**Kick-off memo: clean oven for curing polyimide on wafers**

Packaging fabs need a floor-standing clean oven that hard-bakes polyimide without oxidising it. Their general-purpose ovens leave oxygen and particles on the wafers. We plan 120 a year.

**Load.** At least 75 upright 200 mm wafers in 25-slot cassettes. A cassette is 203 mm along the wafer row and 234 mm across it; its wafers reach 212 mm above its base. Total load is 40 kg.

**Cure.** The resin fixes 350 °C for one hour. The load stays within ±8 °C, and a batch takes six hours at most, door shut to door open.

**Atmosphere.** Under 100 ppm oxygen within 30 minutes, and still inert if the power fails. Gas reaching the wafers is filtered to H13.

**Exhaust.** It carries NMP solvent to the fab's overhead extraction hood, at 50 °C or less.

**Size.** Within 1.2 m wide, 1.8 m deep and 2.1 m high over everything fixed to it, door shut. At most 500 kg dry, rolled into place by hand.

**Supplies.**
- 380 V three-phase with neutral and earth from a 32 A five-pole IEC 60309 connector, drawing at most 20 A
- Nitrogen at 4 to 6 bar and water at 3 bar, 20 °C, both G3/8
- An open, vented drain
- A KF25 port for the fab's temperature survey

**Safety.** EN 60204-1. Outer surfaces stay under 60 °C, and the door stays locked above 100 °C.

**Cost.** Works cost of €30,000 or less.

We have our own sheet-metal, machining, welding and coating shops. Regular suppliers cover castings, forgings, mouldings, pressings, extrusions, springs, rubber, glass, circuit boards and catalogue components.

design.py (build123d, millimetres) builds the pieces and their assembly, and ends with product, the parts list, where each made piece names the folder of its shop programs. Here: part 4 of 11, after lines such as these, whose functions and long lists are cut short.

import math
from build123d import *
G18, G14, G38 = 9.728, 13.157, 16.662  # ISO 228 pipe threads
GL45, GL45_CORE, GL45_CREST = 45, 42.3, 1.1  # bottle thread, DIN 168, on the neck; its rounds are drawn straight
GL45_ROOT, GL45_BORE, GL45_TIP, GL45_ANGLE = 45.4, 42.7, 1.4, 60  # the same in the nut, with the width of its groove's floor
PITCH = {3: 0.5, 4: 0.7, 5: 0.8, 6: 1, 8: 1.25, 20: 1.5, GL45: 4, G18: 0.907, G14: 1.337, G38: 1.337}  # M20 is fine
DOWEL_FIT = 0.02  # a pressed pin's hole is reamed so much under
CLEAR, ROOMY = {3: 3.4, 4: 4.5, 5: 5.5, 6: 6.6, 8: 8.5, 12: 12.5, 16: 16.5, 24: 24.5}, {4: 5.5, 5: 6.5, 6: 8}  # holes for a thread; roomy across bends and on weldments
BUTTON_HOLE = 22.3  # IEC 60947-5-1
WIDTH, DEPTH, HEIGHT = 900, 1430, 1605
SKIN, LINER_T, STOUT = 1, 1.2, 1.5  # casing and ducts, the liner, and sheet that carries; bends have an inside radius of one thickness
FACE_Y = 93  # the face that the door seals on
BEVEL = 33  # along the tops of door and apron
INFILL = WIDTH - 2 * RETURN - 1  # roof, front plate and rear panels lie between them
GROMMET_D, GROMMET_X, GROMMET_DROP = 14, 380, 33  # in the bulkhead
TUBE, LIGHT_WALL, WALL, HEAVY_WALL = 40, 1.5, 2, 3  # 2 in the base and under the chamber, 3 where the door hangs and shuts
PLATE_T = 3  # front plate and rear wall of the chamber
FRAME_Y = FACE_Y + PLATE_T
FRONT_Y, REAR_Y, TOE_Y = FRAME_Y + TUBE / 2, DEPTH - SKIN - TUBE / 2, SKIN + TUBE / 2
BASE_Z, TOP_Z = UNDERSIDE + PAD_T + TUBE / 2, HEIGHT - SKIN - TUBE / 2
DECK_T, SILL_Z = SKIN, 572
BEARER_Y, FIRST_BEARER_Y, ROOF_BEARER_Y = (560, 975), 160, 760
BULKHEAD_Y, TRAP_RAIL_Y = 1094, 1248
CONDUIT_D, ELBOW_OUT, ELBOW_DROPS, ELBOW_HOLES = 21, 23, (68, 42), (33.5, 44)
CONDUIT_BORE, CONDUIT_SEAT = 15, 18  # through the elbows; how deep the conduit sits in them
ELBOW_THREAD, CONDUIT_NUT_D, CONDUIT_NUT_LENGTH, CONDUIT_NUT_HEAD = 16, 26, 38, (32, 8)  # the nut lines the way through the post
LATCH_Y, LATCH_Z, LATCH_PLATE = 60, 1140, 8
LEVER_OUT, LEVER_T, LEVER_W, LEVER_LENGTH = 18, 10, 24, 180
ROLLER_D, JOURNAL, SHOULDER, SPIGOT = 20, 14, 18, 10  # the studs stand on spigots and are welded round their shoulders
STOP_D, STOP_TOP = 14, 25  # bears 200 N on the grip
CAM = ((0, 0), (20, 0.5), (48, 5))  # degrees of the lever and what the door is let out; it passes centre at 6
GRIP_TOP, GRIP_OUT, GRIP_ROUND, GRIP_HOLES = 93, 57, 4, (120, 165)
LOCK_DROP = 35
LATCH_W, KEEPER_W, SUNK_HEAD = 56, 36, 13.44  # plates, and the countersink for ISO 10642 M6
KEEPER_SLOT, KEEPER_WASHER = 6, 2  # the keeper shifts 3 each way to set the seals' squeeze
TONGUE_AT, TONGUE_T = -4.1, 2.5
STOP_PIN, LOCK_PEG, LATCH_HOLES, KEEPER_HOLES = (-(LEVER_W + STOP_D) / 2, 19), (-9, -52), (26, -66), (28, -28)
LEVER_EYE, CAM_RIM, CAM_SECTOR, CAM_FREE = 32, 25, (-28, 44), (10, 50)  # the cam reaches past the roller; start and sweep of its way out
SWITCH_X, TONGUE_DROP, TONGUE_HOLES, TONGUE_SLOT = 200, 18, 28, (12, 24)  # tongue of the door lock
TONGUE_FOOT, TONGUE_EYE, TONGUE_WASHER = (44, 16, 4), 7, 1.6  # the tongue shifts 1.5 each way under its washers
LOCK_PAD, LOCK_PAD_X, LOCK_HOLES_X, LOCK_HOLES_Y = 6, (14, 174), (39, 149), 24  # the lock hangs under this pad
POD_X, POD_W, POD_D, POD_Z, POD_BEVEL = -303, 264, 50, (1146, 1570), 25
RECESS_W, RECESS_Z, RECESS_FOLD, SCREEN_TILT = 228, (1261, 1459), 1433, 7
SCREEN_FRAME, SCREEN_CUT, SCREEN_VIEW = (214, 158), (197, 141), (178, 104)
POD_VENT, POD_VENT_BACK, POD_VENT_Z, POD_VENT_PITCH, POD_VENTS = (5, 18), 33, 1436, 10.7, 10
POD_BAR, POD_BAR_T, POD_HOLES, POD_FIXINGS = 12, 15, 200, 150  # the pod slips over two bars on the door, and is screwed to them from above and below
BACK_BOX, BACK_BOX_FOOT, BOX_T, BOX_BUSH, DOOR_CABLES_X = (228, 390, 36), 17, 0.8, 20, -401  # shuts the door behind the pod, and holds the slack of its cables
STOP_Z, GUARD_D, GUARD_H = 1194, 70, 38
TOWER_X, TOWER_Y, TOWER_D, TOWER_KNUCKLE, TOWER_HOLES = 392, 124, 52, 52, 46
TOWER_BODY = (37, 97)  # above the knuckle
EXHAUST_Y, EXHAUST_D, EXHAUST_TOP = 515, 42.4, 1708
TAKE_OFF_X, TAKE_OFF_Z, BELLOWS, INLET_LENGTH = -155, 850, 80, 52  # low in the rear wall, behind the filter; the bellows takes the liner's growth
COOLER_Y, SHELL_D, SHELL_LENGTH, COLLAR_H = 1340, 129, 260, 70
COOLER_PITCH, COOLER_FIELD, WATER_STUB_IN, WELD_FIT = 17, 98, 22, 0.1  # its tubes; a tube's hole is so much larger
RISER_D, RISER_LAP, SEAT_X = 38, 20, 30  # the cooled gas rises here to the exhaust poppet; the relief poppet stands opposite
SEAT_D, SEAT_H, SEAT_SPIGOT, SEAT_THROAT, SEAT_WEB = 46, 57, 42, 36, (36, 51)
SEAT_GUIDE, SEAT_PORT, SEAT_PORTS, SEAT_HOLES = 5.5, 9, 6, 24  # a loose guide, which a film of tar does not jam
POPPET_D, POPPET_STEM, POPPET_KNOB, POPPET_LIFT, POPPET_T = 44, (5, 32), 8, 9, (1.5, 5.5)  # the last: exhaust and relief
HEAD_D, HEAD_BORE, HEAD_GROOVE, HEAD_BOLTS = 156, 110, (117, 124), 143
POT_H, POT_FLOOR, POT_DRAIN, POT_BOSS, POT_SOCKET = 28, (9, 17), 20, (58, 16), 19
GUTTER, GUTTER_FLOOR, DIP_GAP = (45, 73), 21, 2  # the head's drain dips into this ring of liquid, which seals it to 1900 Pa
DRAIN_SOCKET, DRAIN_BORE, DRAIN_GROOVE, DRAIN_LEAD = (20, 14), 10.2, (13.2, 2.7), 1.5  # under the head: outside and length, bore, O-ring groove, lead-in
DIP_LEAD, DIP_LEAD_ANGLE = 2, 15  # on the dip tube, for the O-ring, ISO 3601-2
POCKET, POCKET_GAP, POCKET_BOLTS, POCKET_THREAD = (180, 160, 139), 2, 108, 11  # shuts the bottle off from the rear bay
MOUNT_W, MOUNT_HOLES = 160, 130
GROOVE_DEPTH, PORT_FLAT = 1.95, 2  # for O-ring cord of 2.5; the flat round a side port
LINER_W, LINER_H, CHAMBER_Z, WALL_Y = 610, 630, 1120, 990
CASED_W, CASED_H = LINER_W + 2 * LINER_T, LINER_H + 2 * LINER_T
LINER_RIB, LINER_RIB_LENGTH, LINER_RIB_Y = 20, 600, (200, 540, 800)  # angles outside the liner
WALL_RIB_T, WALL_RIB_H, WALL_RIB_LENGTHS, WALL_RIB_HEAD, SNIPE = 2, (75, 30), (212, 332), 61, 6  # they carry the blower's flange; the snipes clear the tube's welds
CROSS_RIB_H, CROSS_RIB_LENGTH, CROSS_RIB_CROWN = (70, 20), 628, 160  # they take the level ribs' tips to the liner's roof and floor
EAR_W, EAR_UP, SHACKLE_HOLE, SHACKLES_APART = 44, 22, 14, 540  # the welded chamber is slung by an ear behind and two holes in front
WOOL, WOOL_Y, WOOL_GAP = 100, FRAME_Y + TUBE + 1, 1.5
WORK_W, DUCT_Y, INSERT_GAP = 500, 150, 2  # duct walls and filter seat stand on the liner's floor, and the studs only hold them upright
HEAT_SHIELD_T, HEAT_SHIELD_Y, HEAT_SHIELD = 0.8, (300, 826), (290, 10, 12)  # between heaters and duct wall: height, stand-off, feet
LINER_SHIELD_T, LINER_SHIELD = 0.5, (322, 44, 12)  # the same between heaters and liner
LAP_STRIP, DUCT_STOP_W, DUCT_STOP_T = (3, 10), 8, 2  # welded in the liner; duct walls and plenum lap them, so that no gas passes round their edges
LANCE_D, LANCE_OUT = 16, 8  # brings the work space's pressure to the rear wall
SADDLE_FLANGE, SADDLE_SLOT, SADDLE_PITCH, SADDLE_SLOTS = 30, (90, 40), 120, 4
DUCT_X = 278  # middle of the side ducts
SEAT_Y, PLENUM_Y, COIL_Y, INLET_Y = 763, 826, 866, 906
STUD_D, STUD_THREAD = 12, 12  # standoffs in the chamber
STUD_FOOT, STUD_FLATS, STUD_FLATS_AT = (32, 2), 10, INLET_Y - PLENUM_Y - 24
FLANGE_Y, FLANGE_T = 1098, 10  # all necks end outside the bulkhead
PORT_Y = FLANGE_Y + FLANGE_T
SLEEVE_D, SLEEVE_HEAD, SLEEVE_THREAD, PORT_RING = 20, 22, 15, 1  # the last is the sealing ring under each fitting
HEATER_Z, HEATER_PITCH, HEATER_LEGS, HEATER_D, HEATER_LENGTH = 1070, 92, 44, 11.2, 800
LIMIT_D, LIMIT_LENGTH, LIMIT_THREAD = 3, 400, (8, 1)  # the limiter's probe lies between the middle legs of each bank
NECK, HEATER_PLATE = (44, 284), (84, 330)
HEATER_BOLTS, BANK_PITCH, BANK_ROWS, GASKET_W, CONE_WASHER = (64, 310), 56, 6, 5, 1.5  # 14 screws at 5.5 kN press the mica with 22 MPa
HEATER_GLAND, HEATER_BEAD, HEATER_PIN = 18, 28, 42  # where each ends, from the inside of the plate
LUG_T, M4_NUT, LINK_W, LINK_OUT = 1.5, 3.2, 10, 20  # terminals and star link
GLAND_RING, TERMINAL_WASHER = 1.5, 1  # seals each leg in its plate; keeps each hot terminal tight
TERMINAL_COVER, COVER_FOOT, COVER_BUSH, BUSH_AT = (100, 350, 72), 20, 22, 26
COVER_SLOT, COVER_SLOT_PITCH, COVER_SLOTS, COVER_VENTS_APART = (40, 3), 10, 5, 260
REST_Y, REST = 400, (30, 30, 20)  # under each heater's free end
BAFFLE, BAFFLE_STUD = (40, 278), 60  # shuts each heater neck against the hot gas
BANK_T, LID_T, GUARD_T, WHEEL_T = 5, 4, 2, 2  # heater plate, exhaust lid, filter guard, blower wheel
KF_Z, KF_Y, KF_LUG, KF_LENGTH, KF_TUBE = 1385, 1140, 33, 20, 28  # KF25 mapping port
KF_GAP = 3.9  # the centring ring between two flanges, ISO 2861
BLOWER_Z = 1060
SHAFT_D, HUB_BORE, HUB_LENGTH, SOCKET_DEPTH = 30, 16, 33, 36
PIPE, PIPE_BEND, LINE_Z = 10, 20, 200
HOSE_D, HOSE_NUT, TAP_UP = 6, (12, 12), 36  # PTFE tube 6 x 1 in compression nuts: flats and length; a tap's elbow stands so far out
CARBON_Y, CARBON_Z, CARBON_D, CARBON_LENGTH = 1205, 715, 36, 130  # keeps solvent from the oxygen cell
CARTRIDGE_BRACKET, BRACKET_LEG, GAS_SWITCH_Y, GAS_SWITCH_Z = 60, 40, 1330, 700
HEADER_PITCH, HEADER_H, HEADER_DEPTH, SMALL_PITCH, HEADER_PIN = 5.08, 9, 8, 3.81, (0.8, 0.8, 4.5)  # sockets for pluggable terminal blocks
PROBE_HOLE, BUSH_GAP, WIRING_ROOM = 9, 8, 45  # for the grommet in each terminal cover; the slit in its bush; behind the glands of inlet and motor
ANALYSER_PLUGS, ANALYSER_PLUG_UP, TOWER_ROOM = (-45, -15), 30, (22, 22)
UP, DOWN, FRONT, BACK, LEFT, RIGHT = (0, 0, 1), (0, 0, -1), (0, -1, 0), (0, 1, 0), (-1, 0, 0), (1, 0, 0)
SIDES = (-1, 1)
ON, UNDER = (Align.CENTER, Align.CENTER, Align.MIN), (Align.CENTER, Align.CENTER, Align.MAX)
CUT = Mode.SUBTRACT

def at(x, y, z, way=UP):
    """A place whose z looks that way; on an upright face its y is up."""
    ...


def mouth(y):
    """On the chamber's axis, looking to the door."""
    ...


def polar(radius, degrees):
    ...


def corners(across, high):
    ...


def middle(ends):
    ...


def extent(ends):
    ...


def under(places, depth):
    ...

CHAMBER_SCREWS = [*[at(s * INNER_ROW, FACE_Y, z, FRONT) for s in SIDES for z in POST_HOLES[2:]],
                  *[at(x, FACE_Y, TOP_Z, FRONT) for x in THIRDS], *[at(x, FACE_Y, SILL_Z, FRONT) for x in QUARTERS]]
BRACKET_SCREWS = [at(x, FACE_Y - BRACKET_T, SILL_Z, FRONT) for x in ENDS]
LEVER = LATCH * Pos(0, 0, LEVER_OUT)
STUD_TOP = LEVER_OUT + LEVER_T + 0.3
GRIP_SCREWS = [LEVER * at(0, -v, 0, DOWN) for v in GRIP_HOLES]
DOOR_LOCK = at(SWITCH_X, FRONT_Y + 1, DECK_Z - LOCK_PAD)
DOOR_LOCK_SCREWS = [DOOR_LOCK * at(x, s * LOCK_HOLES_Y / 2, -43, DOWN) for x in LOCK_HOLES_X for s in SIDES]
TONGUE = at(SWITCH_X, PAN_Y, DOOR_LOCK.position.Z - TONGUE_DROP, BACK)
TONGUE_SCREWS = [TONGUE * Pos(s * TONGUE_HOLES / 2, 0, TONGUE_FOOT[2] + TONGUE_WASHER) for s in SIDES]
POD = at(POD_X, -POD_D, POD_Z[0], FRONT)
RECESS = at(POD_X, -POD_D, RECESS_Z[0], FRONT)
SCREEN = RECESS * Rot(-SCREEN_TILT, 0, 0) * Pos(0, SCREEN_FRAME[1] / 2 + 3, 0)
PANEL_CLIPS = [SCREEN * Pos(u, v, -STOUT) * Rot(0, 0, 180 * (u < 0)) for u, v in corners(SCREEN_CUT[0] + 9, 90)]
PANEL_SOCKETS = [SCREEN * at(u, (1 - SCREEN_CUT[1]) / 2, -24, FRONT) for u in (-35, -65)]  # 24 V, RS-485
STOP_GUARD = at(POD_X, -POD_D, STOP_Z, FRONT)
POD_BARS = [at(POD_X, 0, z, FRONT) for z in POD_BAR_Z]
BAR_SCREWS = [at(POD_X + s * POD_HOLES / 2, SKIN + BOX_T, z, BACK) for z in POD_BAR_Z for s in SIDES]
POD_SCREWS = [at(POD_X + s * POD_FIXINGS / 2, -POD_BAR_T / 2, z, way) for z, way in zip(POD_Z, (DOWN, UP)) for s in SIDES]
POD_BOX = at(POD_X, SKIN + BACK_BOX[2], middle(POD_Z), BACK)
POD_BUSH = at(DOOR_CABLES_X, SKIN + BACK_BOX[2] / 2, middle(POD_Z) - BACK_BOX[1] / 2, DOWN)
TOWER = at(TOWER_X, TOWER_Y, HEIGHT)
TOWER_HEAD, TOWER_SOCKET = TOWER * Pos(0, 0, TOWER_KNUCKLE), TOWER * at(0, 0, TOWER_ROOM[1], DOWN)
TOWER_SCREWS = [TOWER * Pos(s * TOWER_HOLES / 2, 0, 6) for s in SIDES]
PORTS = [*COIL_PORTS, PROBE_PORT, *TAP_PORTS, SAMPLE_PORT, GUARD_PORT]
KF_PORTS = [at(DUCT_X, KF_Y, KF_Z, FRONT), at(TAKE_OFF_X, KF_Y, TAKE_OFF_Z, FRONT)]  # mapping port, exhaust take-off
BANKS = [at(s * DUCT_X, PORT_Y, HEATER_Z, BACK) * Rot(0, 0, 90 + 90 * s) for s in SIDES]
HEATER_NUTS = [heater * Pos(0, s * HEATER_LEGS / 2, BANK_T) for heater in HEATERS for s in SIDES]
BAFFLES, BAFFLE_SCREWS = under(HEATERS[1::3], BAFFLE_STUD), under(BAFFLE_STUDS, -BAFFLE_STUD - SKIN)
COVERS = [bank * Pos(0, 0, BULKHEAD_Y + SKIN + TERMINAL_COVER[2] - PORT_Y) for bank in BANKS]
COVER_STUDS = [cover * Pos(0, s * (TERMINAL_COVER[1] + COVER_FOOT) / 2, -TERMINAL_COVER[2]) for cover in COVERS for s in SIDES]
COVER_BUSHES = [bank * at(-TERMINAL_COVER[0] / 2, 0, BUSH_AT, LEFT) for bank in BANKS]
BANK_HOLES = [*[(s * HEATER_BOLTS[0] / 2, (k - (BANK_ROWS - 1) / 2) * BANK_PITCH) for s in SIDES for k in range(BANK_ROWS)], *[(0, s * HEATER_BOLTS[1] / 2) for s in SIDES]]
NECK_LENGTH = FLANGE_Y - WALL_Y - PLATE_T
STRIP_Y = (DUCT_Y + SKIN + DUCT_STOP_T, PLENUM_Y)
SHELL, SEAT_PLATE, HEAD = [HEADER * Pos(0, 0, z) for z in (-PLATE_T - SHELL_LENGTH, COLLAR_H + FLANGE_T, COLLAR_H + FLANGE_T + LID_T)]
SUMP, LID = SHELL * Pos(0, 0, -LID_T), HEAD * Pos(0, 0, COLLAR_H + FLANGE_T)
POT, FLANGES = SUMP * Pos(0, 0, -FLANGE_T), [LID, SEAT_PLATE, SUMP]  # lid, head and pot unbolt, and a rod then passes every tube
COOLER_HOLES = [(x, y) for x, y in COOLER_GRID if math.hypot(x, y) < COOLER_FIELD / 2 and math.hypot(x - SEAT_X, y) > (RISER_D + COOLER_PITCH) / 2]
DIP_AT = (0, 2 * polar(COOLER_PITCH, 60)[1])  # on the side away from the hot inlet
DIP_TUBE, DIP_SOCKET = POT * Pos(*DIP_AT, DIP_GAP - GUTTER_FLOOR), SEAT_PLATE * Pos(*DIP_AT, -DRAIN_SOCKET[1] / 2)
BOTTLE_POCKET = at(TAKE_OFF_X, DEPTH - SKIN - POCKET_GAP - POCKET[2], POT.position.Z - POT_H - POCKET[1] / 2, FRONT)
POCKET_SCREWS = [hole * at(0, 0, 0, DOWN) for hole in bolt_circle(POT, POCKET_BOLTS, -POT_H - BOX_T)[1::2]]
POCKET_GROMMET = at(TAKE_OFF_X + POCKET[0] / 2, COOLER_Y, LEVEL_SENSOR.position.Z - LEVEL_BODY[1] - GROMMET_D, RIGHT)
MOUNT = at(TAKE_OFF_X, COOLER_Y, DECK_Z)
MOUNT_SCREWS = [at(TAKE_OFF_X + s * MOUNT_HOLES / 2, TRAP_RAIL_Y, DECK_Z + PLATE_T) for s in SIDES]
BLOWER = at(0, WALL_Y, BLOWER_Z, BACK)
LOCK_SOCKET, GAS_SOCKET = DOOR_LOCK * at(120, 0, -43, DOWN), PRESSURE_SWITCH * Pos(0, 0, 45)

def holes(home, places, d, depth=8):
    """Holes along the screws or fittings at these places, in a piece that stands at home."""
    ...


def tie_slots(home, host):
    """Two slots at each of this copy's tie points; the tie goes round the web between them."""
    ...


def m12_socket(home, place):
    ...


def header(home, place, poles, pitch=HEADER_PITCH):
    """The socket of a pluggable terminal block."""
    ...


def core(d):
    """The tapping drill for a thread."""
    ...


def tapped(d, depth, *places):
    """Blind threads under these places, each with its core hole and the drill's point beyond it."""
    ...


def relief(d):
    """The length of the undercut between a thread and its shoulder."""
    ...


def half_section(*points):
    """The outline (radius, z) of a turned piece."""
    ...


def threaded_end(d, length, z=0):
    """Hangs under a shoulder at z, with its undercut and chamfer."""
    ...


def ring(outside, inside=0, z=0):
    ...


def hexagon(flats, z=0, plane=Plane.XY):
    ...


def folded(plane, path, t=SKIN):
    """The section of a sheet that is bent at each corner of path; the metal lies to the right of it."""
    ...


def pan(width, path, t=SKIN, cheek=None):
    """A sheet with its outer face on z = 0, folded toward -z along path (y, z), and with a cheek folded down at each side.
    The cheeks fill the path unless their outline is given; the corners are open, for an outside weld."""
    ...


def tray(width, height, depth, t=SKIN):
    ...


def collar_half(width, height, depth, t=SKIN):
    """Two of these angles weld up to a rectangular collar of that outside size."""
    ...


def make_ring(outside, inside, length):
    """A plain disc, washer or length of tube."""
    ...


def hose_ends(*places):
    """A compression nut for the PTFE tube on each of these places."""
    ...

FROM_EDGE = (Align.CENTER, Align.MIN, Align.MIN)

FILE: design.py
def conduit_socket(drop):
    """The leg of an elbow, with its ribbed cap nut, and the swept bend inside."""
    with Locations(at(0, -drop, ELBOW_OUT, BACK)):
        Cylinder(12.5, drop, align=ON)
        with Locations((0, 0, 0), (0, 0, 10), (0, 0, 20)):
            Cylinder(14.5, 7, align=ON)
        Cylinder(CONDUIT_BORE / 2, drop - ELBOW_OUT, align=ON, mode=CUT)
        Cylinder(CONDUIT_D / 2, CONDUIT_SEAT, align=ON, mode=CUT)
    revolve(ring(CONDUIT_BORE), Axis((0, -ELBOW_OUT, 0), RIGHT), 90, mode=CUT)
    extrude(ring(CONDUIT_BORE), -ELBOW_OUT, mode=CUT)


def make_door_elbow():
    with BuildPart() as elbow:
        with BuildSketch(Plane.YZ):
            Polygon((-18, 2), (27, 2), (10, ELBOW_OUT + 14), (-18, ELBOW_OUT + 14), align=None)
        extrude(amount=12.8, both=True)
        fillet(elbow.edges().filter_by(lambda e: e.center().Z > 3), 5)
        with BuildSketch():
            RectangleRounded(ELBOW_HOLES[0] + 10, ELBOW_HOLES[1] + 18, 5)
            with Locations(*corners(*ELBOW_HOLES)):
                Circle(CLEAR[4] / 2, mode=CUT)
        extrude(amount=5)
        extrude(ring(17.5), -6)  # reaches into the stile's bush
        conduit_socket(ELBOW_DROPS[0])
    return elbow.part


def make_base_elbow():
    with BuildPart() as elbow:
        Box(27, 28, ELBOW_OUT + 14, align=ON)
        fillet(elbow.edges().filter_by(lambda e: e.center().Z > 3), 8)
        extrude(ring(20), -ELBOW_THREAD)  # M20 x 1.5
        conduit_socket(ELBOW_DROPS[1])
    return elbow.part


def make_conduit_nut():
    """Draws the base elbow against the panel from the far side of the post."""
    flats, head = CONDUIT_NUT_HEAD
    with BuildPart() as nut:
        extrude(hexagon(flats), head)
        extrude(ring(CONDUIT_NUT_D - 0.4), -CONDUIT_NUT_LENGTH)
        chamfer(nut.edges().group_by(Axis.Z)[0], 0.5)
        with Locations((0, 0, head)):
            CounterBoreHole(10, 10.5, head + CONDUIT_NUT_LENGTH - ELBOW_THREAD)  # M20 x 1.5
        chamfer(nut.edges().filter_by(GeomType.CIRCLE).sort_by(Axis.Z)[-1], 2)  # the cables bend over it
    return nut.part


# ---------------------------------------------------------------- latch


def latch_blank(width, screws):
    with BuildPart() as plate:
        with BuildSketch():
            with Locations((0, middle(screws))):
                RectangleRounded(width, 24 - extent(screws), 6)
        extrude(amount=LATCH_PLATE)
    return plate.part


def make_latch_base():
    with BuildPart() as base:
        add(latch_blank(LATCH_W, LATCH_HOLES))
        with Locations(*[(0, v, LATCH_PLATE) for v in LATCH_HOLES]):
            CounterSinkHole(CLEAR[6] / 2, SUNK_HEAD / 2, counter_sink_angle=90)
        with Locations((0, 0), STOP_PIN):
            Hole(SPIGOT / 2)
        with Locations(LOCK_PEG):
            Hole((6 - DOWEL_FIT) / 2)
    return base.part


def make_keeper_plate():
    """Its two screws hold it with 1350 N against the seals' 560."""
    with BuildPart() as plate:
        add(latch_blank(KEEPER_W, KEEPER_HOLES))
        Hole(SPIGOT / 2)
        with BuildSketch(), Locations(*[(0, v) for v in KEEPER_HOLES]):
            SlotCenterToCenter(KEEPER_SLOT, CLEAR[6])
        extrude(amount=LATCH_PLATE, mode=CUT)
    return plate.part


def welded_post(d, top):
    spigot = SPIGOT / 2 - 0.03
    with BuildPart() as post:
        revolve(half_section((0, 1), (spigot - 0.5, 1), (spigot, 1.5), (spigot, LATCH_PLATE), (d / 2, LATCH_PLATE), (d / 2, top), (0, top)), Axis.Z)
    return post.part


def make_stop_pin():
    with BuildPart() as pin:
        add(welded_post(STOP_D, STOP_TOP))
        chamfer(pin.edges().group_by(Axis.Z)[-1], 0.5)
    return pin.part


def make_latch_stud():
    with BuildPart() as stud:
        add(welded_post(SHOULDER, LEVER_OUT))
        extrude(ring(JOURNAL - 0.06, z=LEVER_OUT), STUD_TOP - LEVER_OUT)
        chamfer(stud.edges().group_by(Axis.Z)[-1], 0.5)
        tapped(6, 10, (0, 0, STUD_TOP))
    return stud.part


def make_keeper_roller():
    with BuildPart() as roller:
        extrude(ring(ROLLER_D, JOURNAL), LEVER_T)
        chamfer(roller.edges().filter_by(GeomType.CIRCLE), 0.5)
    return roller.part


def cam_slot(stock=0):
    """The way of the keeper's roller through the lever."""
    with BuildSketch() as slot:
        with BuildLine(mode=Mode.PRIVATE):
            cam = ThreePointArc(*[polar(FRONT_Y - LATCH_Y + out, turn) for turn, out in CAM])
        SlotArc(cam, ROLLER_D + 0.2 - 2 * stock)
    return slot.sketch


def make_latch_lever(stock=0):
    """stock: what the blank has on the cam's flanks."""
    reach = FRONT_Y - LATCH_Y
    with BuildPart() as lever:
        with BuildSketch() as outline:
            Circle(reach + CAM_RIM)
            Polygon((0, 0), *[polar(3 * reach, turn) for turn in CAM_SECTOR], align=None, mode=Mode.INTERSECT)
            with BuildLine(mode=Mode.PRIVATE):
                free = CenterArc((0, 0), reach - 2, *CAM_FREE)
            add(cam_slot(stock), mode=CUT)
            SlotArc(free, ROLLER_D, mode=CUT)
            fillet(outline.vertices().filter_by(lambda v: abs(v.Y) > CAM_RIM), 3)
            Circle(LEVER_EYE / 2)
            with Locations((0, -LEVER_LENGTH / 2)):
                RectangleRounded(LEVER_W, LEVER_LENGTH, 6)
            Circle(JOURNAL / 2 + 1, mode=CUT)  # reamed for the bush
            with Locations((0, -LOCK_DROP)):
                Circle(6.1, mode=CUT)
        extrude(amount=LEVER_T)
        holes(LEVER, GRIP_SCREWS, CLEAR[5], LEVER_T)
    return lever.part


def make_latch_grip():
    top = GRIP_OUT - LEVER_OUT
    with BuildPart() as grip:
        with BuildSketch(Plane.YZ) as side:
            Polygon((-LEVER_LENGTH, LEVER_T), (-GRIP_TOP, LEVER_T), (-GRIP_TOP, top - 14), (-GRIP_TOP - 14, top), (-LEVER_LENGTH, top), align=None)
            fillet(side.vertices().filter_by(lambda v: v.Y > LEVER_T + 1), 8)
        extrude(amount=LEVER_W / 2 + 1, both=True)
        fillet(grip.faces().filter_by(Axis.X).edges().filter_by(lambda e: e.center().Z > LEVER_T + 1), GRIP_ROUND)
        tapped(5, 16, *[at(0, -v, LEVER_T, DOWN) for v in GRIP_HOLES])
    return grip.part


def make_lock_barrel():
    with BuildPart() as barrel:
        revolve(half_section((4, -4), (6, -4), (6, LEVER_T), (9, LEVER_T), (8, LEVER_T + 8), (4, LEVER_T + 8)), Axis.Z)  # M12 x 1
    return barrel.part


def make_lock_tongue():
    with BuildPart() as tongue:
        with BuildSketch(Plane.XY.offset(TONGUE_AT)):
            with Locations((7.5, 0)):
                SlotOverall(26, 11)
            Rectangle(5.5, 5.5, mode=CUT)
        extrude(amount=-TONGUE_T)
    return tongue.part


def make_lock_key():
    """The key in its plug."""
    with BuildPart() as key:
        extrude(ring(7.9, z=TONGUE_AT), LEVER_T + 12.2)
        with Locations((0, 0, TONGUE_AT)):
            Box(5.4, 5.4, TONGUE_T - 0.2, align=UNDER)
            Cylinder(2, 12, mode=CUT)  # M4
        with BuildSketch(Plane.XZ):
            with Locations((0, LEVER_T + 16.1)):
                Rectangle(9, 16)
            with Locations((0, LEVER_T + 29)):
                RectangleRounded(22, 18, 6)
        extrude(amount=1.2, both=True)
    return key.part


def make_door_lock():
    """Guard-locking switch; its origin is over the tongue, on the face that is screwed up under the deck."""
    with BuildPart() as body:
        with Locations((79, 0)):
            Box(190, 40, 43, align=UNDER)
        fillet(body.edges().filter_by(Axis.Z), 2)
        with Locations((0, -6, -TONGUE_DROP)):
            Box(6, 38, 18, mode=CUT)  # wide mouth, for a hinged door, with 5 of overtravel
        m12_socket(DOOR_LOCK, LOCK_SOCKET)
        holes(DOOR_LOCK, DOOR_LOCK_SCREWS, 5.3, 50)
    return body.part

def make_lock_pad():
    """Stands out from the first bearer, which takes the lock's pull."""
    with BuildPart() as pad:
        with Locations((middle(LOCK_PAD_X), -TUBE / 2)):
            Box(extent(LOCK_PAD_X), FIRST_BEARER_Y - DOOR_LOCK.position.Y, LOCK_PAD, align=FROM_EDGE)
        holes(DOOR_LOCK, DOOR_LOCK_SCREWS, 5, 60)  # M5
    return pad.part


def make_door_lock_tongue():
    with BuildPart() as tongue:
        Box(*TONGUE_FOOT, align=ON)
        Box(3, 16, 44, align=ON)
        holes(TONGUE, TONGUE_SCREWS, TONGUE_EYE)
    return tongue.part


# ---------------------------------------------------------------- control pod

RECESS_PATH = [(0, 0), (RECESS_FOLD - RECESS_Z[0], (RECESS_Z[0] - RECESS_FOLD) * math.tan(math.radians(SCREEN_TILT))), (extent(RECESS_Z), 0)]


def make_pod():
    high = extent(POD_Z)
    with BuildPart() as pod:
        add(pan(POD_W, [(0, -POD_D), (0, 0), (high - BEVEL, 0), (high, -POD_BEVEL), (high, -POD_D)]))
        with Locations((0, middle(RECESS_Z) + 0.4 - POD_Z[0])):
            Box(RECESS_W, extent(RECESS_Z) + 1.2, 4 * SKIN, mode=CUT)
        holes(POD, [STOP_GUARD], BUTTON_HOLE)
        holes(POD, POD_SCREWS, CLEAR[4])
        with BuildSketch(Plane.YZ):
            with Locations((POD_VENT_Z - POD_Z[0], -POD_VENT_BACK)), GridLocations(POD_VENT_PITCH, 1, POD_VENTS, 1):
                RectangleRounded(*POD_VENT, 1)
        extrude(amount=POD_W, both=True, mode=CUT)
    return pod.part


def make_screen_tray():
    with BuildPart() as seat:
        extrude(folded(Plane.YZ, RECESS_PATH, STOUT), RECESS_W / 2, both=True)
        with Locations(RECESS.inverse() * SCREEN):
            Box(*SCREEN_CUT, 4 * SKIN, mode=CUT)
    return seat.part


def make_screen_cheek():
    (low, _), (fold, deep), (high, _) = RECESS_PATH
    with BuildPart() as cheek:
        with BuildSketch(Plane.YZ):
            Polygon((low, -SKIN), (low, -4), (fold, deep - 4), (high + 2, -4), (high + 2, -SKIN), align=None)
        extrude(amount=SKIN / 2, both=True)
    return cheek.part


def make_pod_bar():
    """Set to the pod in the door skin's roomy holes, and then left there."""
    with BuildPart() as bar:
        Box(BACK_BOX[0], POD_BAR, POD_BAR_T, align=ON)
        with GridLocations(POD_HOLES, 1, 2, 1):
            Hole(2.5)  # M5
        holes(POD_BARS[0], POD_SCREWS[:2], 4, 2 * POD_BAR)  # M4
    return bar.part


def make_back_box():
    wide, high, deep = BACK_BOX
    half, sole = high / 2, BOX_T - deep
    with BuildPart() as box:
        add(pan(wide, [(-half - BACK_BOX_FOOT, sole), (-half, sole), (-half, 0), (half, 0), (half, sole), (half + BACK_BOX_FOOT, sole)], BOX_T,
                cheek=[(-half, -deep), (-half, 0), (half, 0), (half, -deep)]))
        holes(POD_BOX, [POD_BUSH], BOX_BUSH)
        holes(POD_BOX, BAR_SCREWS, ROOMY[5])
        tie_slots(POD_BOX, "Back box-1")
    return box.part


def make_touch_panel():
    with BuildPart() as housing:
        Box(*SCREEN_FRAME, 6, align=ON)
        fillet(housing.edges().filter_by(Axis.Z), 4)
        Box(SCREEN_CUT[0] - 1, SCREEN_CUT[1] - 1, 39, align=UNDER)
        with Locations((0, 0, 6)):
            Box(SCREEN_VIEW[0] + 2, SCREEN_VIEW[1] + 2, 1.5, align=UNDER, mode=CUT)
        header(SCREEN, PANEL_SOCKETS[0], 2)
        header(SCREEN, PANEL_SOCKETS[1], 4, SMALL_PITCH)
        with Locations(*[SCREEN.inverse() * clip * Pos(-6, 0, -12) for clip in PANEL_CLIPS]):
            Box(6, 10.2, 4, mode=CUT)
    return housing.part


def make_touch_screen():
    with BuildPart() as screen:
        with Locations((0, 0, 4.5)):
            Box(*SCREEN_VIEW, 1.2, align=ON)
    return screen.part


def make_panel_clip():
    """Hooks into the housing; its screw bears on the back of the tray."""
    with BuildPart() as clip:
        Cylinder(2, 20, align=UNDER)
        with Locations((0, 0, -12)):
            Box(10, 14, 8)
        with Locations((-6, 0, -12)):
            Box(5, 10, 4)
    return clip.part


def make_stop_guard():
    r = GUARD_D / 2
    with BuildPart() as guard:
        revolve(half_section((11.15, 0), (r - 2, 0), (r, GUARD_H), (r - 5, GUARD_H), (r - 10, 2), (11.15, 2)), Axis.Z)
        fillet(guard.edges().group_by(Axis.Z)[-1], 2)
    return guard.part


def make_stop_body():
    with BuildPart() as body:
        Cylinder(14.75, 11, align=ON)
        fillet(body.edges().group_by(Axis.Z)[-1], 1.2)
        Cylinder(11, 13, align=UNDER)  # M22 x 1.5
        extrude(ring(18.3, z=5.2), 6, mode=CUT)
    return body.part


def make_stop_head():
    with BuildPart() as head:
        extrude(ring(40, z=20), 19)
        fillet(head.edges().group_by(Axis.Z)[-1], 9.5)
        extrude(ring(18, z=10.2), 10)
    return head.part


def make_stop_contacts():
    with BuildPart() as contacts:
        with Locations((0, 0, -13)):
            Box(29.5, 29.5, 6, align=UNDER)
        with Locations((0, 0, -19)), GridLocations(10, 1, 2, 1):
            Box(9.7, 38, 28, align=UNDER)
        with Locations((0, 0, -39)), GridLocations(10, 38, 2, 2):
            Box(4.5, 12, 4.5, mode=CUT)
    return contacts.part


# ---------------------------------------------------------------- signal tower


def make_tower_foot():
    with BuildPart() as foot:
        revolve(half_section((0, 0), (29, 0), (29, 8), (18, 9), (16, 24), (11, 35), (0, 35)), Axis.Z)
        with Locations(at(0, 0, TOWER_KNUCKLE, LEFT)):
            Cylinder(20, 17, align=ON)
            Cylinder(20.3, 20, align=UNDER, mode=CUT)
            Cylinder(5, 15, align=UNDER)  # pivot
        with Locations(*[TOWER.inverse() * screw for screw in TOWER_SCREWS]):
            Cylinder(4.2, 4, align=ON, mode=CUT)
        holes(TOWER, TOWER_SCREWS, CLEAR[4])
        Cylinder(TOWER_ROOM[0] / 2, TOWER_ROOM[1], align=ON, mode=CUT)
        header(TOWER, TOWER_SOCKET, 4, SMALL_PITCH)
    return foot.part


def make_tower_body():
    with BuildPart() as body:
        revolve(half_section((0, 16), (12, 16), (12, TOWER_BODY[0]), (TOWER_D / 2, TOWER_BODY[0]), (TOWER_D / 2, TOWER_BODY[1]), (0, TOWER_BODY[1])), Axis.Z)
        with Locations(at(0, 0, 0, RIGHT)):
            Cylinder(20, 17, align=ON)
            Cylinder(20.3, 20, align=UNDER, mode=CUT)
            Cylinder(5.03, 16, align=ON, mode=CUT)
    return body.part


# ---------------------------------------------------------------- chamber


def make_front_plate():
    low, high = SILL_Z - TUBE / 2, HEIGHT - SKIN - 0.5
    with BuildPart() as plate:
        with BuildSketch():
            with Locations((0, (low + high) / 2 - CHAMBER_Z)):
                Rectangle(INFILL, high - low)
            RectangleRounded(LINER_W, LINER_H, LINER_T, mode=CUT)
            with Locations((SWITCH_X, TONGUE.position.Z - CHAMBER_Z)):
                RectangleRounded(*TONGUE_SLOT, 2, mode=CUT)
            with Locations((0, TOP_Z - CHAMBER_Z)), GridLocations(SHACKLES_APART, 1, 2, 1):
                Circle(SHACKLE_HOLE / 2, mode=CUT)  # the head rail shuts them
        extrude(amount=-PLATE_T)
        holes(mouth(FACE_Y), CHAMBER_SCREWS + BRACKET_SCREWS, ROOMY[5])
    return plate.part


def make_liner_floor():
    """The liner's roof is the same shell, turned over; nothing opens in it above the wafers."""
    x, y = CASED_W / 2, CASED_H / 2
    with BuildPart() as half:
        extrude(folded(Plane.XY, [(-x, 0), (-x, y), (x, y), (x, 0)], LINER_T), WALL_Y - FRAME_Y, dir=DOWN)
    return half.part


def make_rear_wall():
    home = mouth(WALL_Y)
    with BuildPart() as wall:
        with BuildSketch():
            RectangleRounded(CASED_W, CASED_H, 2 * LINER_T)
            with Locations((0, CASED_H / 2)):
                SlotCenterToCenter(2 * EAR_UP, EAR_W, rotation=90)
                with Locations((0, EAR_UP)):
                    Circle(SHACKLE_HOLE / 2, mode=CUT)
            with Locations(*[(s * DUCT_X, HEATER_Z - CHAMBER_Z) for s in SIDES]):
                RectangleRounded(NECK[0] - 2 * LINER_T, NECK[1] - 2 * LINER_T, LINER_T, mode=CUT)
        extrude(amount=-PLATE_T)
        holes(home, [BLOWER], SHAFT_D + 4)  # with the motor drawn, the rotor lies in this bore and the flange's
        holes(home, PORTS, 11.8, 2 * WOOL)
        holes(home, KF_PORTS, 24, 2 * WOOL)
    return wall.part


def make_liner_rib():
    with BuildPart() as rib:
        extrude(folded(Plane.YZ, [(LINER_RIB, LINER_RIB), (LINER_RIB, 0), (0, 0)], LINER_T), LINER_RIB_LENGTH / 2, both=True)
    return rib.part


def wall_rib(length):
    """Two reach the liner's roof and floor, and two the cross ribs."""
    with BuildPart() as rib:
        with BuildSketch(Plane.XZ) as outline:
            Polygon((0, SNIPE), (SNIPE, 0), (length, 0), (length, WALL_RIB_H[1]), (WALL_RIB_HEAD, WALL_RIB_H[0]), (WALL_RIB_HEAD, NECK_LENGTH),
                    (SNIPE, NECK_LENGTH), (0, NECK_LENGTH - SNIPE), align=None)
            fillet(outline.vertices().sort_by_distance((WALL_RIB_HEAD, WALL_RIB_H[0], 0))[0], WALL_RIB_H[1])
        extrude(amount=WALL_RIB_T / 2, both=True)
    return rib.part


def make_wall_rib():
    return wall_rib(WALL_RIB_LENGTHS[0])


def make_long_wall_rib():
    return wall_rib(WALL_RIB_LENGTHS[1])


def make_cross_rib():
    """Spans the rear wall beside a heater's neck, so that the overhung motor rocks only above its running speed."""
    (high, low), half, crown = CROSS_RIB_H, CROSS_RIB_LENGTH / 2, BLOWER_Z - CHAMBER_Z
    with BuildPart() as rib:
        with BuildSketch():
            Polygon((0, -half), (low, -half), *[(high, crown + s * CROSS_RIB_CROWN / 2) for s in SIDES], (low, half), (0, half), align=None)
        extrude(amount=WALL_RIB_T / 2, both=True)
    return rib.part


def make_saddle():
    """Carries the back of the liner and slides on the deck; the slots keep the heat in."""
    half = SADDLE_FLANGE / 2
    with BuildPart() as saddle:
        extrude(folded(Plane.YZ, [(-half, WOOL), (half, WOOL), (half, 0), (-half, 0)], STOUT), WORK_W / 2, both=True)
        with BuildSketch(Plane.XZ):
            with Locations((0, WOOL / 2)), GridLocations(SADDLE_PITCH, 1, SADDLE_SLOTS, 1):
                SlotOverall(*SADDLE_SLOT)
        extrude(amount=-SADDLE_FLANGE, mode=CUT)
    return saddle.part


def make_port_sleeve():
    length, bore, r = PORT_Y - WALL_Y - PLATE_T, core(G14) / 2, SLEEVE_D / 2
    with BuildPart() as sleeve:
        revolve(half_section((bore, -length), (r - 2, -length), (r - 2, -SLEEVE_HEAD - 2), (r, -SLEEVE_HEAD), (r, 0), (G14 / 2, 0), (G14 / 2, -SLEEVE_THREAD), (bore, -SLEEVE_THREAD)),
                Axis.Z)  # G1/4
    return sleeve.part


def kf_outline(length, bore):
    """KF25 to ISO 2861: 40 outside, recess 26.2 x 2.5, rim 3, back at 15 degrees."""
    return half_section((bore / 2, 2.5), (13.1, 2.5), (13.1, 0), (20, 0), (20, 3), (KF_TUBE / 2, 3 + (20 - KF_TUBE / 2) * math.tan(math.radians(15))),
                        (KF_TUBE / 2, length), (bore / 2, length))


def make_mapping_port():
    """The exhaust leaves by a second one."""
    with BuildPart() as port:
        revolve(kf_outline(KF_LENGTH, KF_TUBE - 2 * WALL), Axis.Z)
    return port.part


def make_mapping_tube():
    return make_ring(KF_TUBE, KF_TUBE - 2 * WALL, KF_Y - KF_LENGTH - WALL_Y - PLATE_T)


def make_kf_blank():
    with BuildPart() as blank:
        revolve(kf_outline(5.1, 0), Axis.Z)
    return blank.part


def make_kf_ring():
    with BuildPart() as centring:
        Cylinder(13, 8)
        Cylinder(14, KF_GAP)
        Hole(12)
    return centring.part


def make_kf_clamp():
    """One half; its groove closes on the flanges' 15 degree backs."""
    with BuildPart() as clamp:
        Cylinder(27.5, 16)
        Box(2 * KF_LUG + 12, 18, 16)
        revolve(half_section((0, -8), (16, -8), (16, -6.04), (21, -4.7), (21, 4.7), (16, 6.04), (16, 8), (0, 8)), Axis.Z, mode=CUT)
        split(bisect_by=Plane(at(0, 0.5, 0, BACK)))
        for x, d in ((KF_LUG, 5.5), (-KF_LUG, 5)):
            holes(Location(), [at(x, 0, 0, BACK)], d, 10)
    return clamp.part


def make_heater_neck():
    return collar_half(*NECK, NECK_LENGTH, LINER_T)


def bank_outline(hole, opening=True):
    with BuildSketch() as outline:
        RectangleRounded(*HEATER_PLATE, 8)
        if opening:
            RectangleRounded(NECK[0] - 2 * LINER_T, NECK[1] - 2 * LINER_T, 3, mode=CUT)
        with Locations(*BANK_HOLES):
            Circle(hole / 2, mode=CUT)
    return outline.sketch


def make_heater_flange():
    with BuildPart() as flange:
        extrude(bank_outline(6), -FLANGE_T)  # M6
    return flange.part


def make_heater_gasket():
    """A narrow ring, which the screws round it keep in place."""
    wide, high = [apart - CLEAR[6] for apart in HEATER_BOLTS]
    with BuildPart() as gasket:
        with BuildSketch():
            RectangleRounded(wide, high, 2 * GASKET_W)
            RectangleRounded(wide - 2 * GASKET_W, high - 2 * GASKET_W, GASKET_W, mode=CUT)
        extrude(amount=1)
    return gasket.part


def make_heater_plate():
    with BuildPart() as plate:
        extrude(bank_outline(CLEAR[6], opening=False), BANK_T)
        holes(BANKS[0], HEATER_NUTS[:6], CLEAR[16], 10)
        Hole(LIMIT_THREAD[0] / 2)  # M8 x 1
    return plate.part


def make_heater():
    half = HEATER_LEGS / 2
    with BuildPart() as heater:
        with BuildLine(Plane.YZ) as hairpin:
            Line((-half, 0), (-half, half - HEATER_LENGTH))
            ThreePointArc((-half, half - HEATER_LENGTH), (0, -HEATER_LENGTH), (half, half - HEATER_LENGTH))
            Line((half, half - HEATER_LENGTH), (half, 0))
        with BuildSketch(), Locations((0, -half)):
            Circle(HEATER_D / 2)
        sweep(path=hairpin.line)
        with Locations((0, -half), (0, half)):
            with Locations((0, 0, -GLAND_RING)):
                Cylinder(11, 6, align=UNDER)
                Cylinder(8, HEATER_GLAND + GLAND_RING, align=ON)  # gland M16 x 1.5
    return heater.part


def make_neck_baffle():
    """A channel that slips sideways over the heaters' cold ends."""
    (wide, high), deep = BAFFLE, BAFFLES[0].position.Y - WALL_Y
    with BuildPart() as baffle:
        extrude(folded(Plane.XZ, [(-wide / 2, 0), (wide / 2, 0), (wide / 2, -deep), (-wide / 2, -deep)]), high / 2, both=True)
        with BuildSketch(), Locations((-wide / 2, 0)), GridLocations(1, HEATER_PITCH, 1, 3), GridLocations(1, HEATER_LEGS, 1, 2):
            SlotCenterToCenter(wide, HEATER_D + 1)
        extrude(amount=-deep, mode=CUT)
        holes(BAFFLES[0], BAFFLE_SCREWS[:2], 7)
        Hole(LIMIT_D / 2 + 1)
        holes(BAFFLES[0], under(BAFFLE_SCREWS[:2], -deep), 13)  # screw and key pass here
    return baffle.part


def make_star_link():
    """Joins one leg of each heater in a bank, and passes the others by."""
    with BuildPart() as link:
        with BuildSketch() as comb:
            with Locations((LINK_OUT, 0)):
                Rectangle(LINK_W, 2 * HEATER_PITCH)
            with Locations((LINK_OUT / 2, 0)), GridLocations(1, HEATER_PITCH, 1, 3):
                Rectangle(LINK_OUT + LINK_W, LINK_W)
            fillet(comb.vertices(), 3)
            with GridLocations(1, HEATER_PITCH, 1, 3):
                Circle(CLEAR[4] / 2, mode=CUT)
        extrude(amount=LUG_T)
    return link.part


def make_ring_lug():
    with BuildPart() as lug:
        with BuildSketch(), Locations((4, 0)):
            SlotOverall(17, 9)
        extrude(amount=LUG_T)
        with Locations(at(11, 0, 2.2, RIGHT)):
            Cylinder(2.1, 7, align=ON)
            Cylinder(1.2, 7, align=ON, mode=CUT)
        Hole(2.15)
    return lug.part


def make_terminal_cover():
    wide, high, deep = TERMINAL_COVER
    half, sole = high / 2, SKIN - deep
    with BuildPart() as cover:
        add(pan(wide, [(-half - COVER_FOOT, sole), (-half, sole), (-half, 0), (half, 0), (half, sole), (half + COVER_FOOT, sole)],
                cheek=[(-half, sole), (-half, 0), (half, 0), (half, sole)]))
        with BuildSketch(Plane.YZ), Locations((0, -deep / 2)), GridLocations(COVER_VENTS_APART, 1, 2, 1), GridLocations(COVER_SLOT_PITCH, 1, COVER_SLOTS, 1):
            SlotOverall(*COVER_SLOT, rotation=90)  # the terminals' heat leaves by the cheeks; top and back are shut against water
        extrude(amount=wide, both=True, mode=CUT)
        holes(COVERS[0], COVER_BUSHES[:1], COVER_BUSH)
        with Locations(COVERS[0].inverse() * COVER_BUSHES[0]):
            Box(BUSH_GAP, deep, 4 * SKIN, align=(Align.CENTER, Align.MAX, Align.CENTER), mode=CUT)  # the cover comes off past its wires
        holes(COVERS[0], COVER_STUDS, ROOMY[4])
        holes(COVERS[0], COVERS[:1], PROBE_HOLE)
    return cover.part


def shield(size, t):
    """Bright sheet with gas flowing on both faces. Two on each duct wall make a tunnel round the heaters, whose glow reaches neither wall nor liner."""
    high, out, foot = size
    half = [(out, high / 2), (t, high / 2), (t, high / 2 + foot)]
    with BuildPart() as sheet:
        extrude(folded(Plane.XZ, [*half[::-1], *[(x, -z) for x, z in half]], t), extent(HEAT_SHIELD_Y) / 2, both=True)
    return sheet.part


def make_heat_shield():
    return shield(HEAT_SHIELD, HEAT_SHIELD_T)


def make_liner_shield():
    return shield(LINER_SHIELD, LINER_SHIELD_T)


def make_limiter_probe():
    r, gland = LIMIT_D / 2, LIMIT_THREAD[0] / 2
    with BuildPart() as probe:
        revolve(half_section((0, -LIMIT_LENGTH), (r, -LIMIT_LENGTH), (r, -8), (gland, -8), (gland, 0), (2.5, 0), (2.5, 24), (0, 24)), Axis.Z)
        extrude(hexagon(10), 18)
    return probe.part


def lap_strip(length):
    with BuildPart() as strip:
        Box(LAP_STRIP[0], length, LAP_STRIP[1], align=UNDER)
    return strip.part


def make_duct_strip():
    """The duct wall's screws draw its upper edge against it."""
    return lap_strip(extent(STRIP_Y))


def make_plenum_strip():
    return lap_strip(WORK_W + 2 * (SKIN + LAP_STRIP[0]))


def make_duct_stop():
    """The duct wall's front flange lies on it, up the liner's side and along its roof."""
    x, y, tip, snipe, hang = LINER_W / 2, LINER_H / 2, WORK_W / 2 + 2 * SKIN, 1.5, LAP_STRIP[1]
    with BuildPart() as stop:
        with BuildSketch():
            Polygon((x - DUCT_STOP_W, -y), (x - snipe, -y), (x, snipe - y), (x, y - snipe), (x - snipe, y), (tip, y), (tip, y - hang), (x - DUCT_STOP_W, y - hang), align=None)
        extrude(amount=DUCT_STOP_T / 2, both=True)
    return stop.part


def make_pressure_lance():
    return make_ring(LANCE_D, LANCE_D - 2, WALL_Y - DUCT_Y + LANCE_OUT)


def make_heater_rest():
    """The heater slides on it as it grows."""
    out, wide, down = REST
    with BuildPart() as rest:
        extrude(folded(Plane.XZ, [(0, -down), (0, 0), (out, 0)], STOUT), wide / 2, both=True)
    return rest.part


def standoff(length):
    """Round bar, tapped M6 at its top."""
    with BuildPart() as post:
        Cylinder(STUD_D / 2, length, align=ON)
        chamfer(post.edges().group_by(Axis.Z)[-1], 0.3)
        tapped(6, STUD_THREAD, (0, 0, length))
    return post.part


def make_duct_stud():
    with BuildPart() as stud:
        add(standoff((LINER_W - WORK_W) / 2 - SKIN))
        extrude(ring(STUD_FOOT[0]), STUD_FOOT[1])  # a foot to weld on the thin liner
    return stud.part


def make_baffle_stud():
    return standoff(BAFFLE_STUD)


def make_scroll_stud():
    return standoff(WALL_Y - INLET_Y - SKIN)


def make_plenum_stud():
    with BuildPart() as stud:
        add(standoff(INLET_Y - PLENUM_Y))
        revolve(threaded_end(6, STUD_THREAD - 1), Axis.Z)
        with Locations(*[at(s * STUD_FLATS / 2, 0, STUD_FLATS_AT, (s, 0, 0)) for s in SIDES]):
            Box(STUD_D, STUD_FLATS, STUD_D, align=ON, mode=CUT)  # for a spanner
    return stud.part


def make_cartridge_bracket():
    """The cartridge hangs in it by its neck."""
    back, half = BULKHEAD_Y + SKIN - CARBON_Y, CARTRIDGE_BRACKET / 2
    with BuildPart() as bracket:
        extrude(folded(Plane.YZ, [(half, 0), (back, 0), (back, BRACKET_LEG)], STOUT), half, both=True)
        Hole(CLEAR[12] / 2)
    return bracket.part


def make_carbon_cartridge():
    with BuildPart() as cartridge:
        Cylinder(CARBON_D / 2, CARBON_LENGTH, align=UNDER)
        fillet(cartridge.edges().filter_by(GeomType.CIRCLE), 4)
        Cylinder(6, 12, align=ON)  # M12
        hose_ends(at(0, 0, -CARBON_LENGTH, DOWN))
        extrude(ring(10, HOSE_D, 12), HOSE_NUT[1])  # push-in collet
        Hole(2)
    return cartridge.part


# ---------------------------------------------------------------- exhaust


def make_exhaust_bellows():
    """Its smooth liner keeps condensate out of the folds."""
    cuff, folds = 16, 8
    with BuildPart() as bellows:
        revolve(kf_outline(BELLOWS / 2, KF_TUBE - 2 * WALL), Axis.Z)
        with Locations(*[(0, 0, cuff + (k + 0.5) * (BELLOWS - 2 * cuff) / folds) for k in range(folds // 2)]):
            Cylinder(KF_TUBE / 2 + 3, 3)
        mirror(about=Plane.XY.offset(BELLOWS / 2))
        Hole(KF_TUBE / 2 - WALL)
    return bellows.part


def make_condenser_inlet():
    with BuildPart() as inlet:
        revolve(kf_outline(INLET_LENGTH, KF_TUBE - 2 * WALL), Axis.Z)
    return inlet.part


def shell_course(length, d, *heights):
    """A length of the condenser's shell, with a hole for a tube of that size at each height."""
    with BuildPart() as course:
        extrude(ring(SHELL_D, SHELL_D - 2 * STOUT), length)
        holes(Location(), [at(0, -SHELL_D / 2, z, FRONT) for z in heights], d + WELD_FIT, 12)
    return course.part


def make_condenser_shell():
    return shell_course(SHELL_LENGTH, PIPE, WATER_STUB_IN, SHELL_LENGTH - WATER_STUB_IN)


def make_header_collar():
    return shell_course(COLLAR_H, KF_TUBE, COLLAR_H / 2)


def make_head_collar():
    return shell_course(COLLAR_H, EXHAUST_D, COLLAR_H / 2)


def tube_plate(blank):
    with BuildPart() as plate:
        add(blank)
        with Locations(*COOLER_HOLES):
            Hole((PIPE + WELD_FIT) / 2)
        with Locations((SEAT_X, 0)):
            Hole((RISER_D + WELD_FIT) / 2)
    return plate.part


def make_tube_plate():
    return tube_plate(make_ring(SHELL_D, 0, PLATE_T))


def make_sump_plate():
    """The lower tube plate; the pot is bolted under its rim."""
    return tube_plate(make_exhaust_lid())


def make_condenser_tube():
    return make_ring(PIPE, PIPE - 2, SHELL_LENGTH + PLATE_T + LID_T)


def make_exhaust_riser():
    return make_ring(RISER_D, RISER_D - 2 * STOUT, SEAT_PLATE.position.Z - SUMP.position.Z + RISER_LAP)


def make_dip_tube():
    """Drains the head into the pot's gutter; its tapered top opens the socket's O-ring."""
    r, top = PIPE / 2, SEAT_PLATE.position.Z - DIP_GAP - DIP_TUBE.position.Z
    bore, tip = r - 1, r - DIP_LEAD * math.tan(math.radians(DIP_LEAD_ANGLE))
    with BuildPart() as tube:
        revolve(half_section((bore, 0), (r, 0), (r, top - DIP_LEAD), (tip, top), (bore, top)), Axis.Z)
    return tube.part

def make_drain_socket():
    """Slips over the dip tube as the head goes on."""
    (r, half), (groove, wide), bore = [v / 2 for v in DRAIN_SOCKET], [v / 2 for v in DRAIN_GROOVE], DRAIN_BORE / 2
    with BuildPart() as socket:
        revolve(half_section((bore + DRAIN_LEAD, -half), (r, -half), (r, half), (bore, half), (bore, wide), (groove, wide), (groove, -wide), (bore, -wide),
                             (bore, DRAIN_LEAD - half)), Axis.Z)
    return socket.part


def make_condenser_mount():
    near = TRAP_RAIL_Y - TUBE / 2 - COOLER_Y
    with BuildPart() as mount:
        with BuildSketch() as outline:
            Circle(MOUNT_W / 2)
            Rectangle(MOUNT_W, -near, align=(Align.CENTER, Align.MAX))
            fillet(outline.vertices().group_by(Axis.Y)[0], 6)
            Circle((SHELL_D + WELD_FIT) / 2, mode=CUT)
        extrude(amount=PLATE_T)
        holes(MOUNT, MOUNT_SCREWS, ROOMY[5])
    return mount.part


def make_seat_plate():
    with BuildPart() as plate:
        add(make_exhaust_lid())
        with GridLocations(2 * SEAT_X, 1, 2, 1):
            Hole(SEAT_SPIGOT / 2 + WELD_FIT)
        with Locations(DIP_AT):
            Hole(PIPE / 2 - 1)  # what runs back from the pipe leaves here
    return plate.part


def make_poppet_seat():
    """Tall, so that its poppet lies just under the lid, clear of what runs back from the pipe."""
    r, spigot, socket, guide, throat, (low, high) = SEAT_D / 2, SEAT_SPIGOT / 2, RISER_D / 2 + 0.2, SEAT_GUIDE / 2, SEAT_THROAT / 2, SEAT_WEB
    with BuildPart() as seat:
        revolve(half_section((socket, -PLATE_T), (spigot, -PLATE_T), (spigot, 0), (r, 0), (r, SEAT_H - 4), (throat + 1, SEAT_H), (throat, SEAT_H), (throat, high),
                             (guide, high), (guide, low), (socket, low)), Axis.Z)
        with PolarLocations(SEAT_HOLES / 2, SEAT_PORTS, 180 / SEAT_PORTS):
            Hole(SEAT_PORT / 2)
    return seat.part


def poppet(t):
    """It lifts out by its knob, which meets the lid at full lift."""
    (stem, length), rim, knob = POPPET_STEM, POPPET_D / 2, POPPET_KNOB / 2
    top = COLLAR_H + FLANGE_T - SEAT_H - POPPET_LIFT
    with BuildPart() as valve:
        revolve(half_section((0, -length), (stem / 2 - 0.5, -length), (stem / 2, 0.5 - length), (stem / 2, 0), (rim, 0), (rim, t), (knob, t), (knob, top), (0, top)), Axis.Z)
    return valve.part


def make_exhaust_poppet():
    """Its weight of 28 g on a seat of 36 holds 270 Pa in the chamber."""
    return poppet(POPPET_T[0])


def make_relief_poppet():
    """Its 74 g lift at 720 Pa, and pass the whole purge round a blocked condenser into the exhaust."""
    return poppet(POPPET_T[1])


def make_head_flange():
    with BuildPart() as flange:
        extrude(ring(HEAD_D, HEAD_BORE), -FLANGE_T)
        extrude(ring(*HEAD_GROOVE[::-1]), -GROOVE_DEPTH, mode=CUT)
        with PolarLocations(HEAD_BOLTS / 2, 4, 45):
            Hole(2.5)  # M5
    return flange.part


def make_exhaust_lid():
    with BuildPart() as lid:
        extrude(ring(HEAD_D + 4), LID_T)
        with PolarLocations(HEAD_BOLTS / 2, 4, 45):
            Hole(CLEAR[5] / 2)
    return lid.part


def gl45_turn(d, wide):
    """One turn of the bottle thread, so wide at its largest diameter."""
    r, deep = d / 2, (GL45_ROOT - GL45_CORE) / 2
    foot = wide / 2 + deep * math.tan(math.radians(GL45_ANGLE / 2))
    with BuildPart() as turn:
        with BuildLine() as path:
            Helix(PITCH[GL45], PITCH[GL45], r)
        sweep(half_section((r, -wide / 2), (r, wide / 2), (r - deep, foot), (r - deep, -foot)), path.line, is_frenet=True)
    return turn.part


def pot_blank():
    r, boss, neck, drain, end = SHELL_D / 2, POT_BOSS[0] / 2, GL45_BORE / 2, POT_DRAIN / 2, -POT_H - POT_BOSS[1]
    floor, undercut = end + POT_SOCKET, GL45_ROOT / 2 + 0.3
    with BuildPart() as pot:
        revolve(half_section((r, 0), (r - WALL, 0), (r - WALL, -POT_FLOOR[0]), (drain, -POT_FLOOR[1]), (drain, floor), (undercut, floor), (undercut, floor - relief(GL45)),
                             (neck, floor - relief(GL45)), (neck, end), (boss, end), (boss, -POT_H), (r - 0.5, -POT_H), (r, 0.5 - POT_H)), Axis.Z)
    return pot.part


def make_exhaust_pot():
    """The condenser's sump: the gas turns in it, and the condensate runs through its gutter into the bottle that is screwed under it, GL45."""
    groove = gl45_turn(GL45_ROOT, GL45_TIP)
    with BuildPart() as pot:
        add(pot_blank())
        with Locations(*[(0, 0, k * PITCH[GL45] - POT_H - POT_BOSS[1]) for k in range(-1, 4)]):
            add(groove, mode=CUT)
        extrude(ring(*GUTTER[::-1]), -GUTTER_FLOOR, mode=CUT)
        tapped(5, POCKET_THREAD, *[POT.inverse() * screw for screw in under(POCKET_SCREWS, BOX_T)])
    return pot.part


def make_bottle_pocket():
    """All that a hand can reach through the trap hatch."""
    with BuildPart() as pocket:
        add(tray(*POCKET, BOX_T))
        holes(BOTTLE_POCKET, under([POT], POT_H), POT_BOSS[0] + 2)
        holes(BOTTLE_POCKET, POCKET_SCREWS, CLEAR[5])
        holes(BOTTLE_POCKET, [POCKET_GROMMET], GROMMET_D)
    return pocket.part
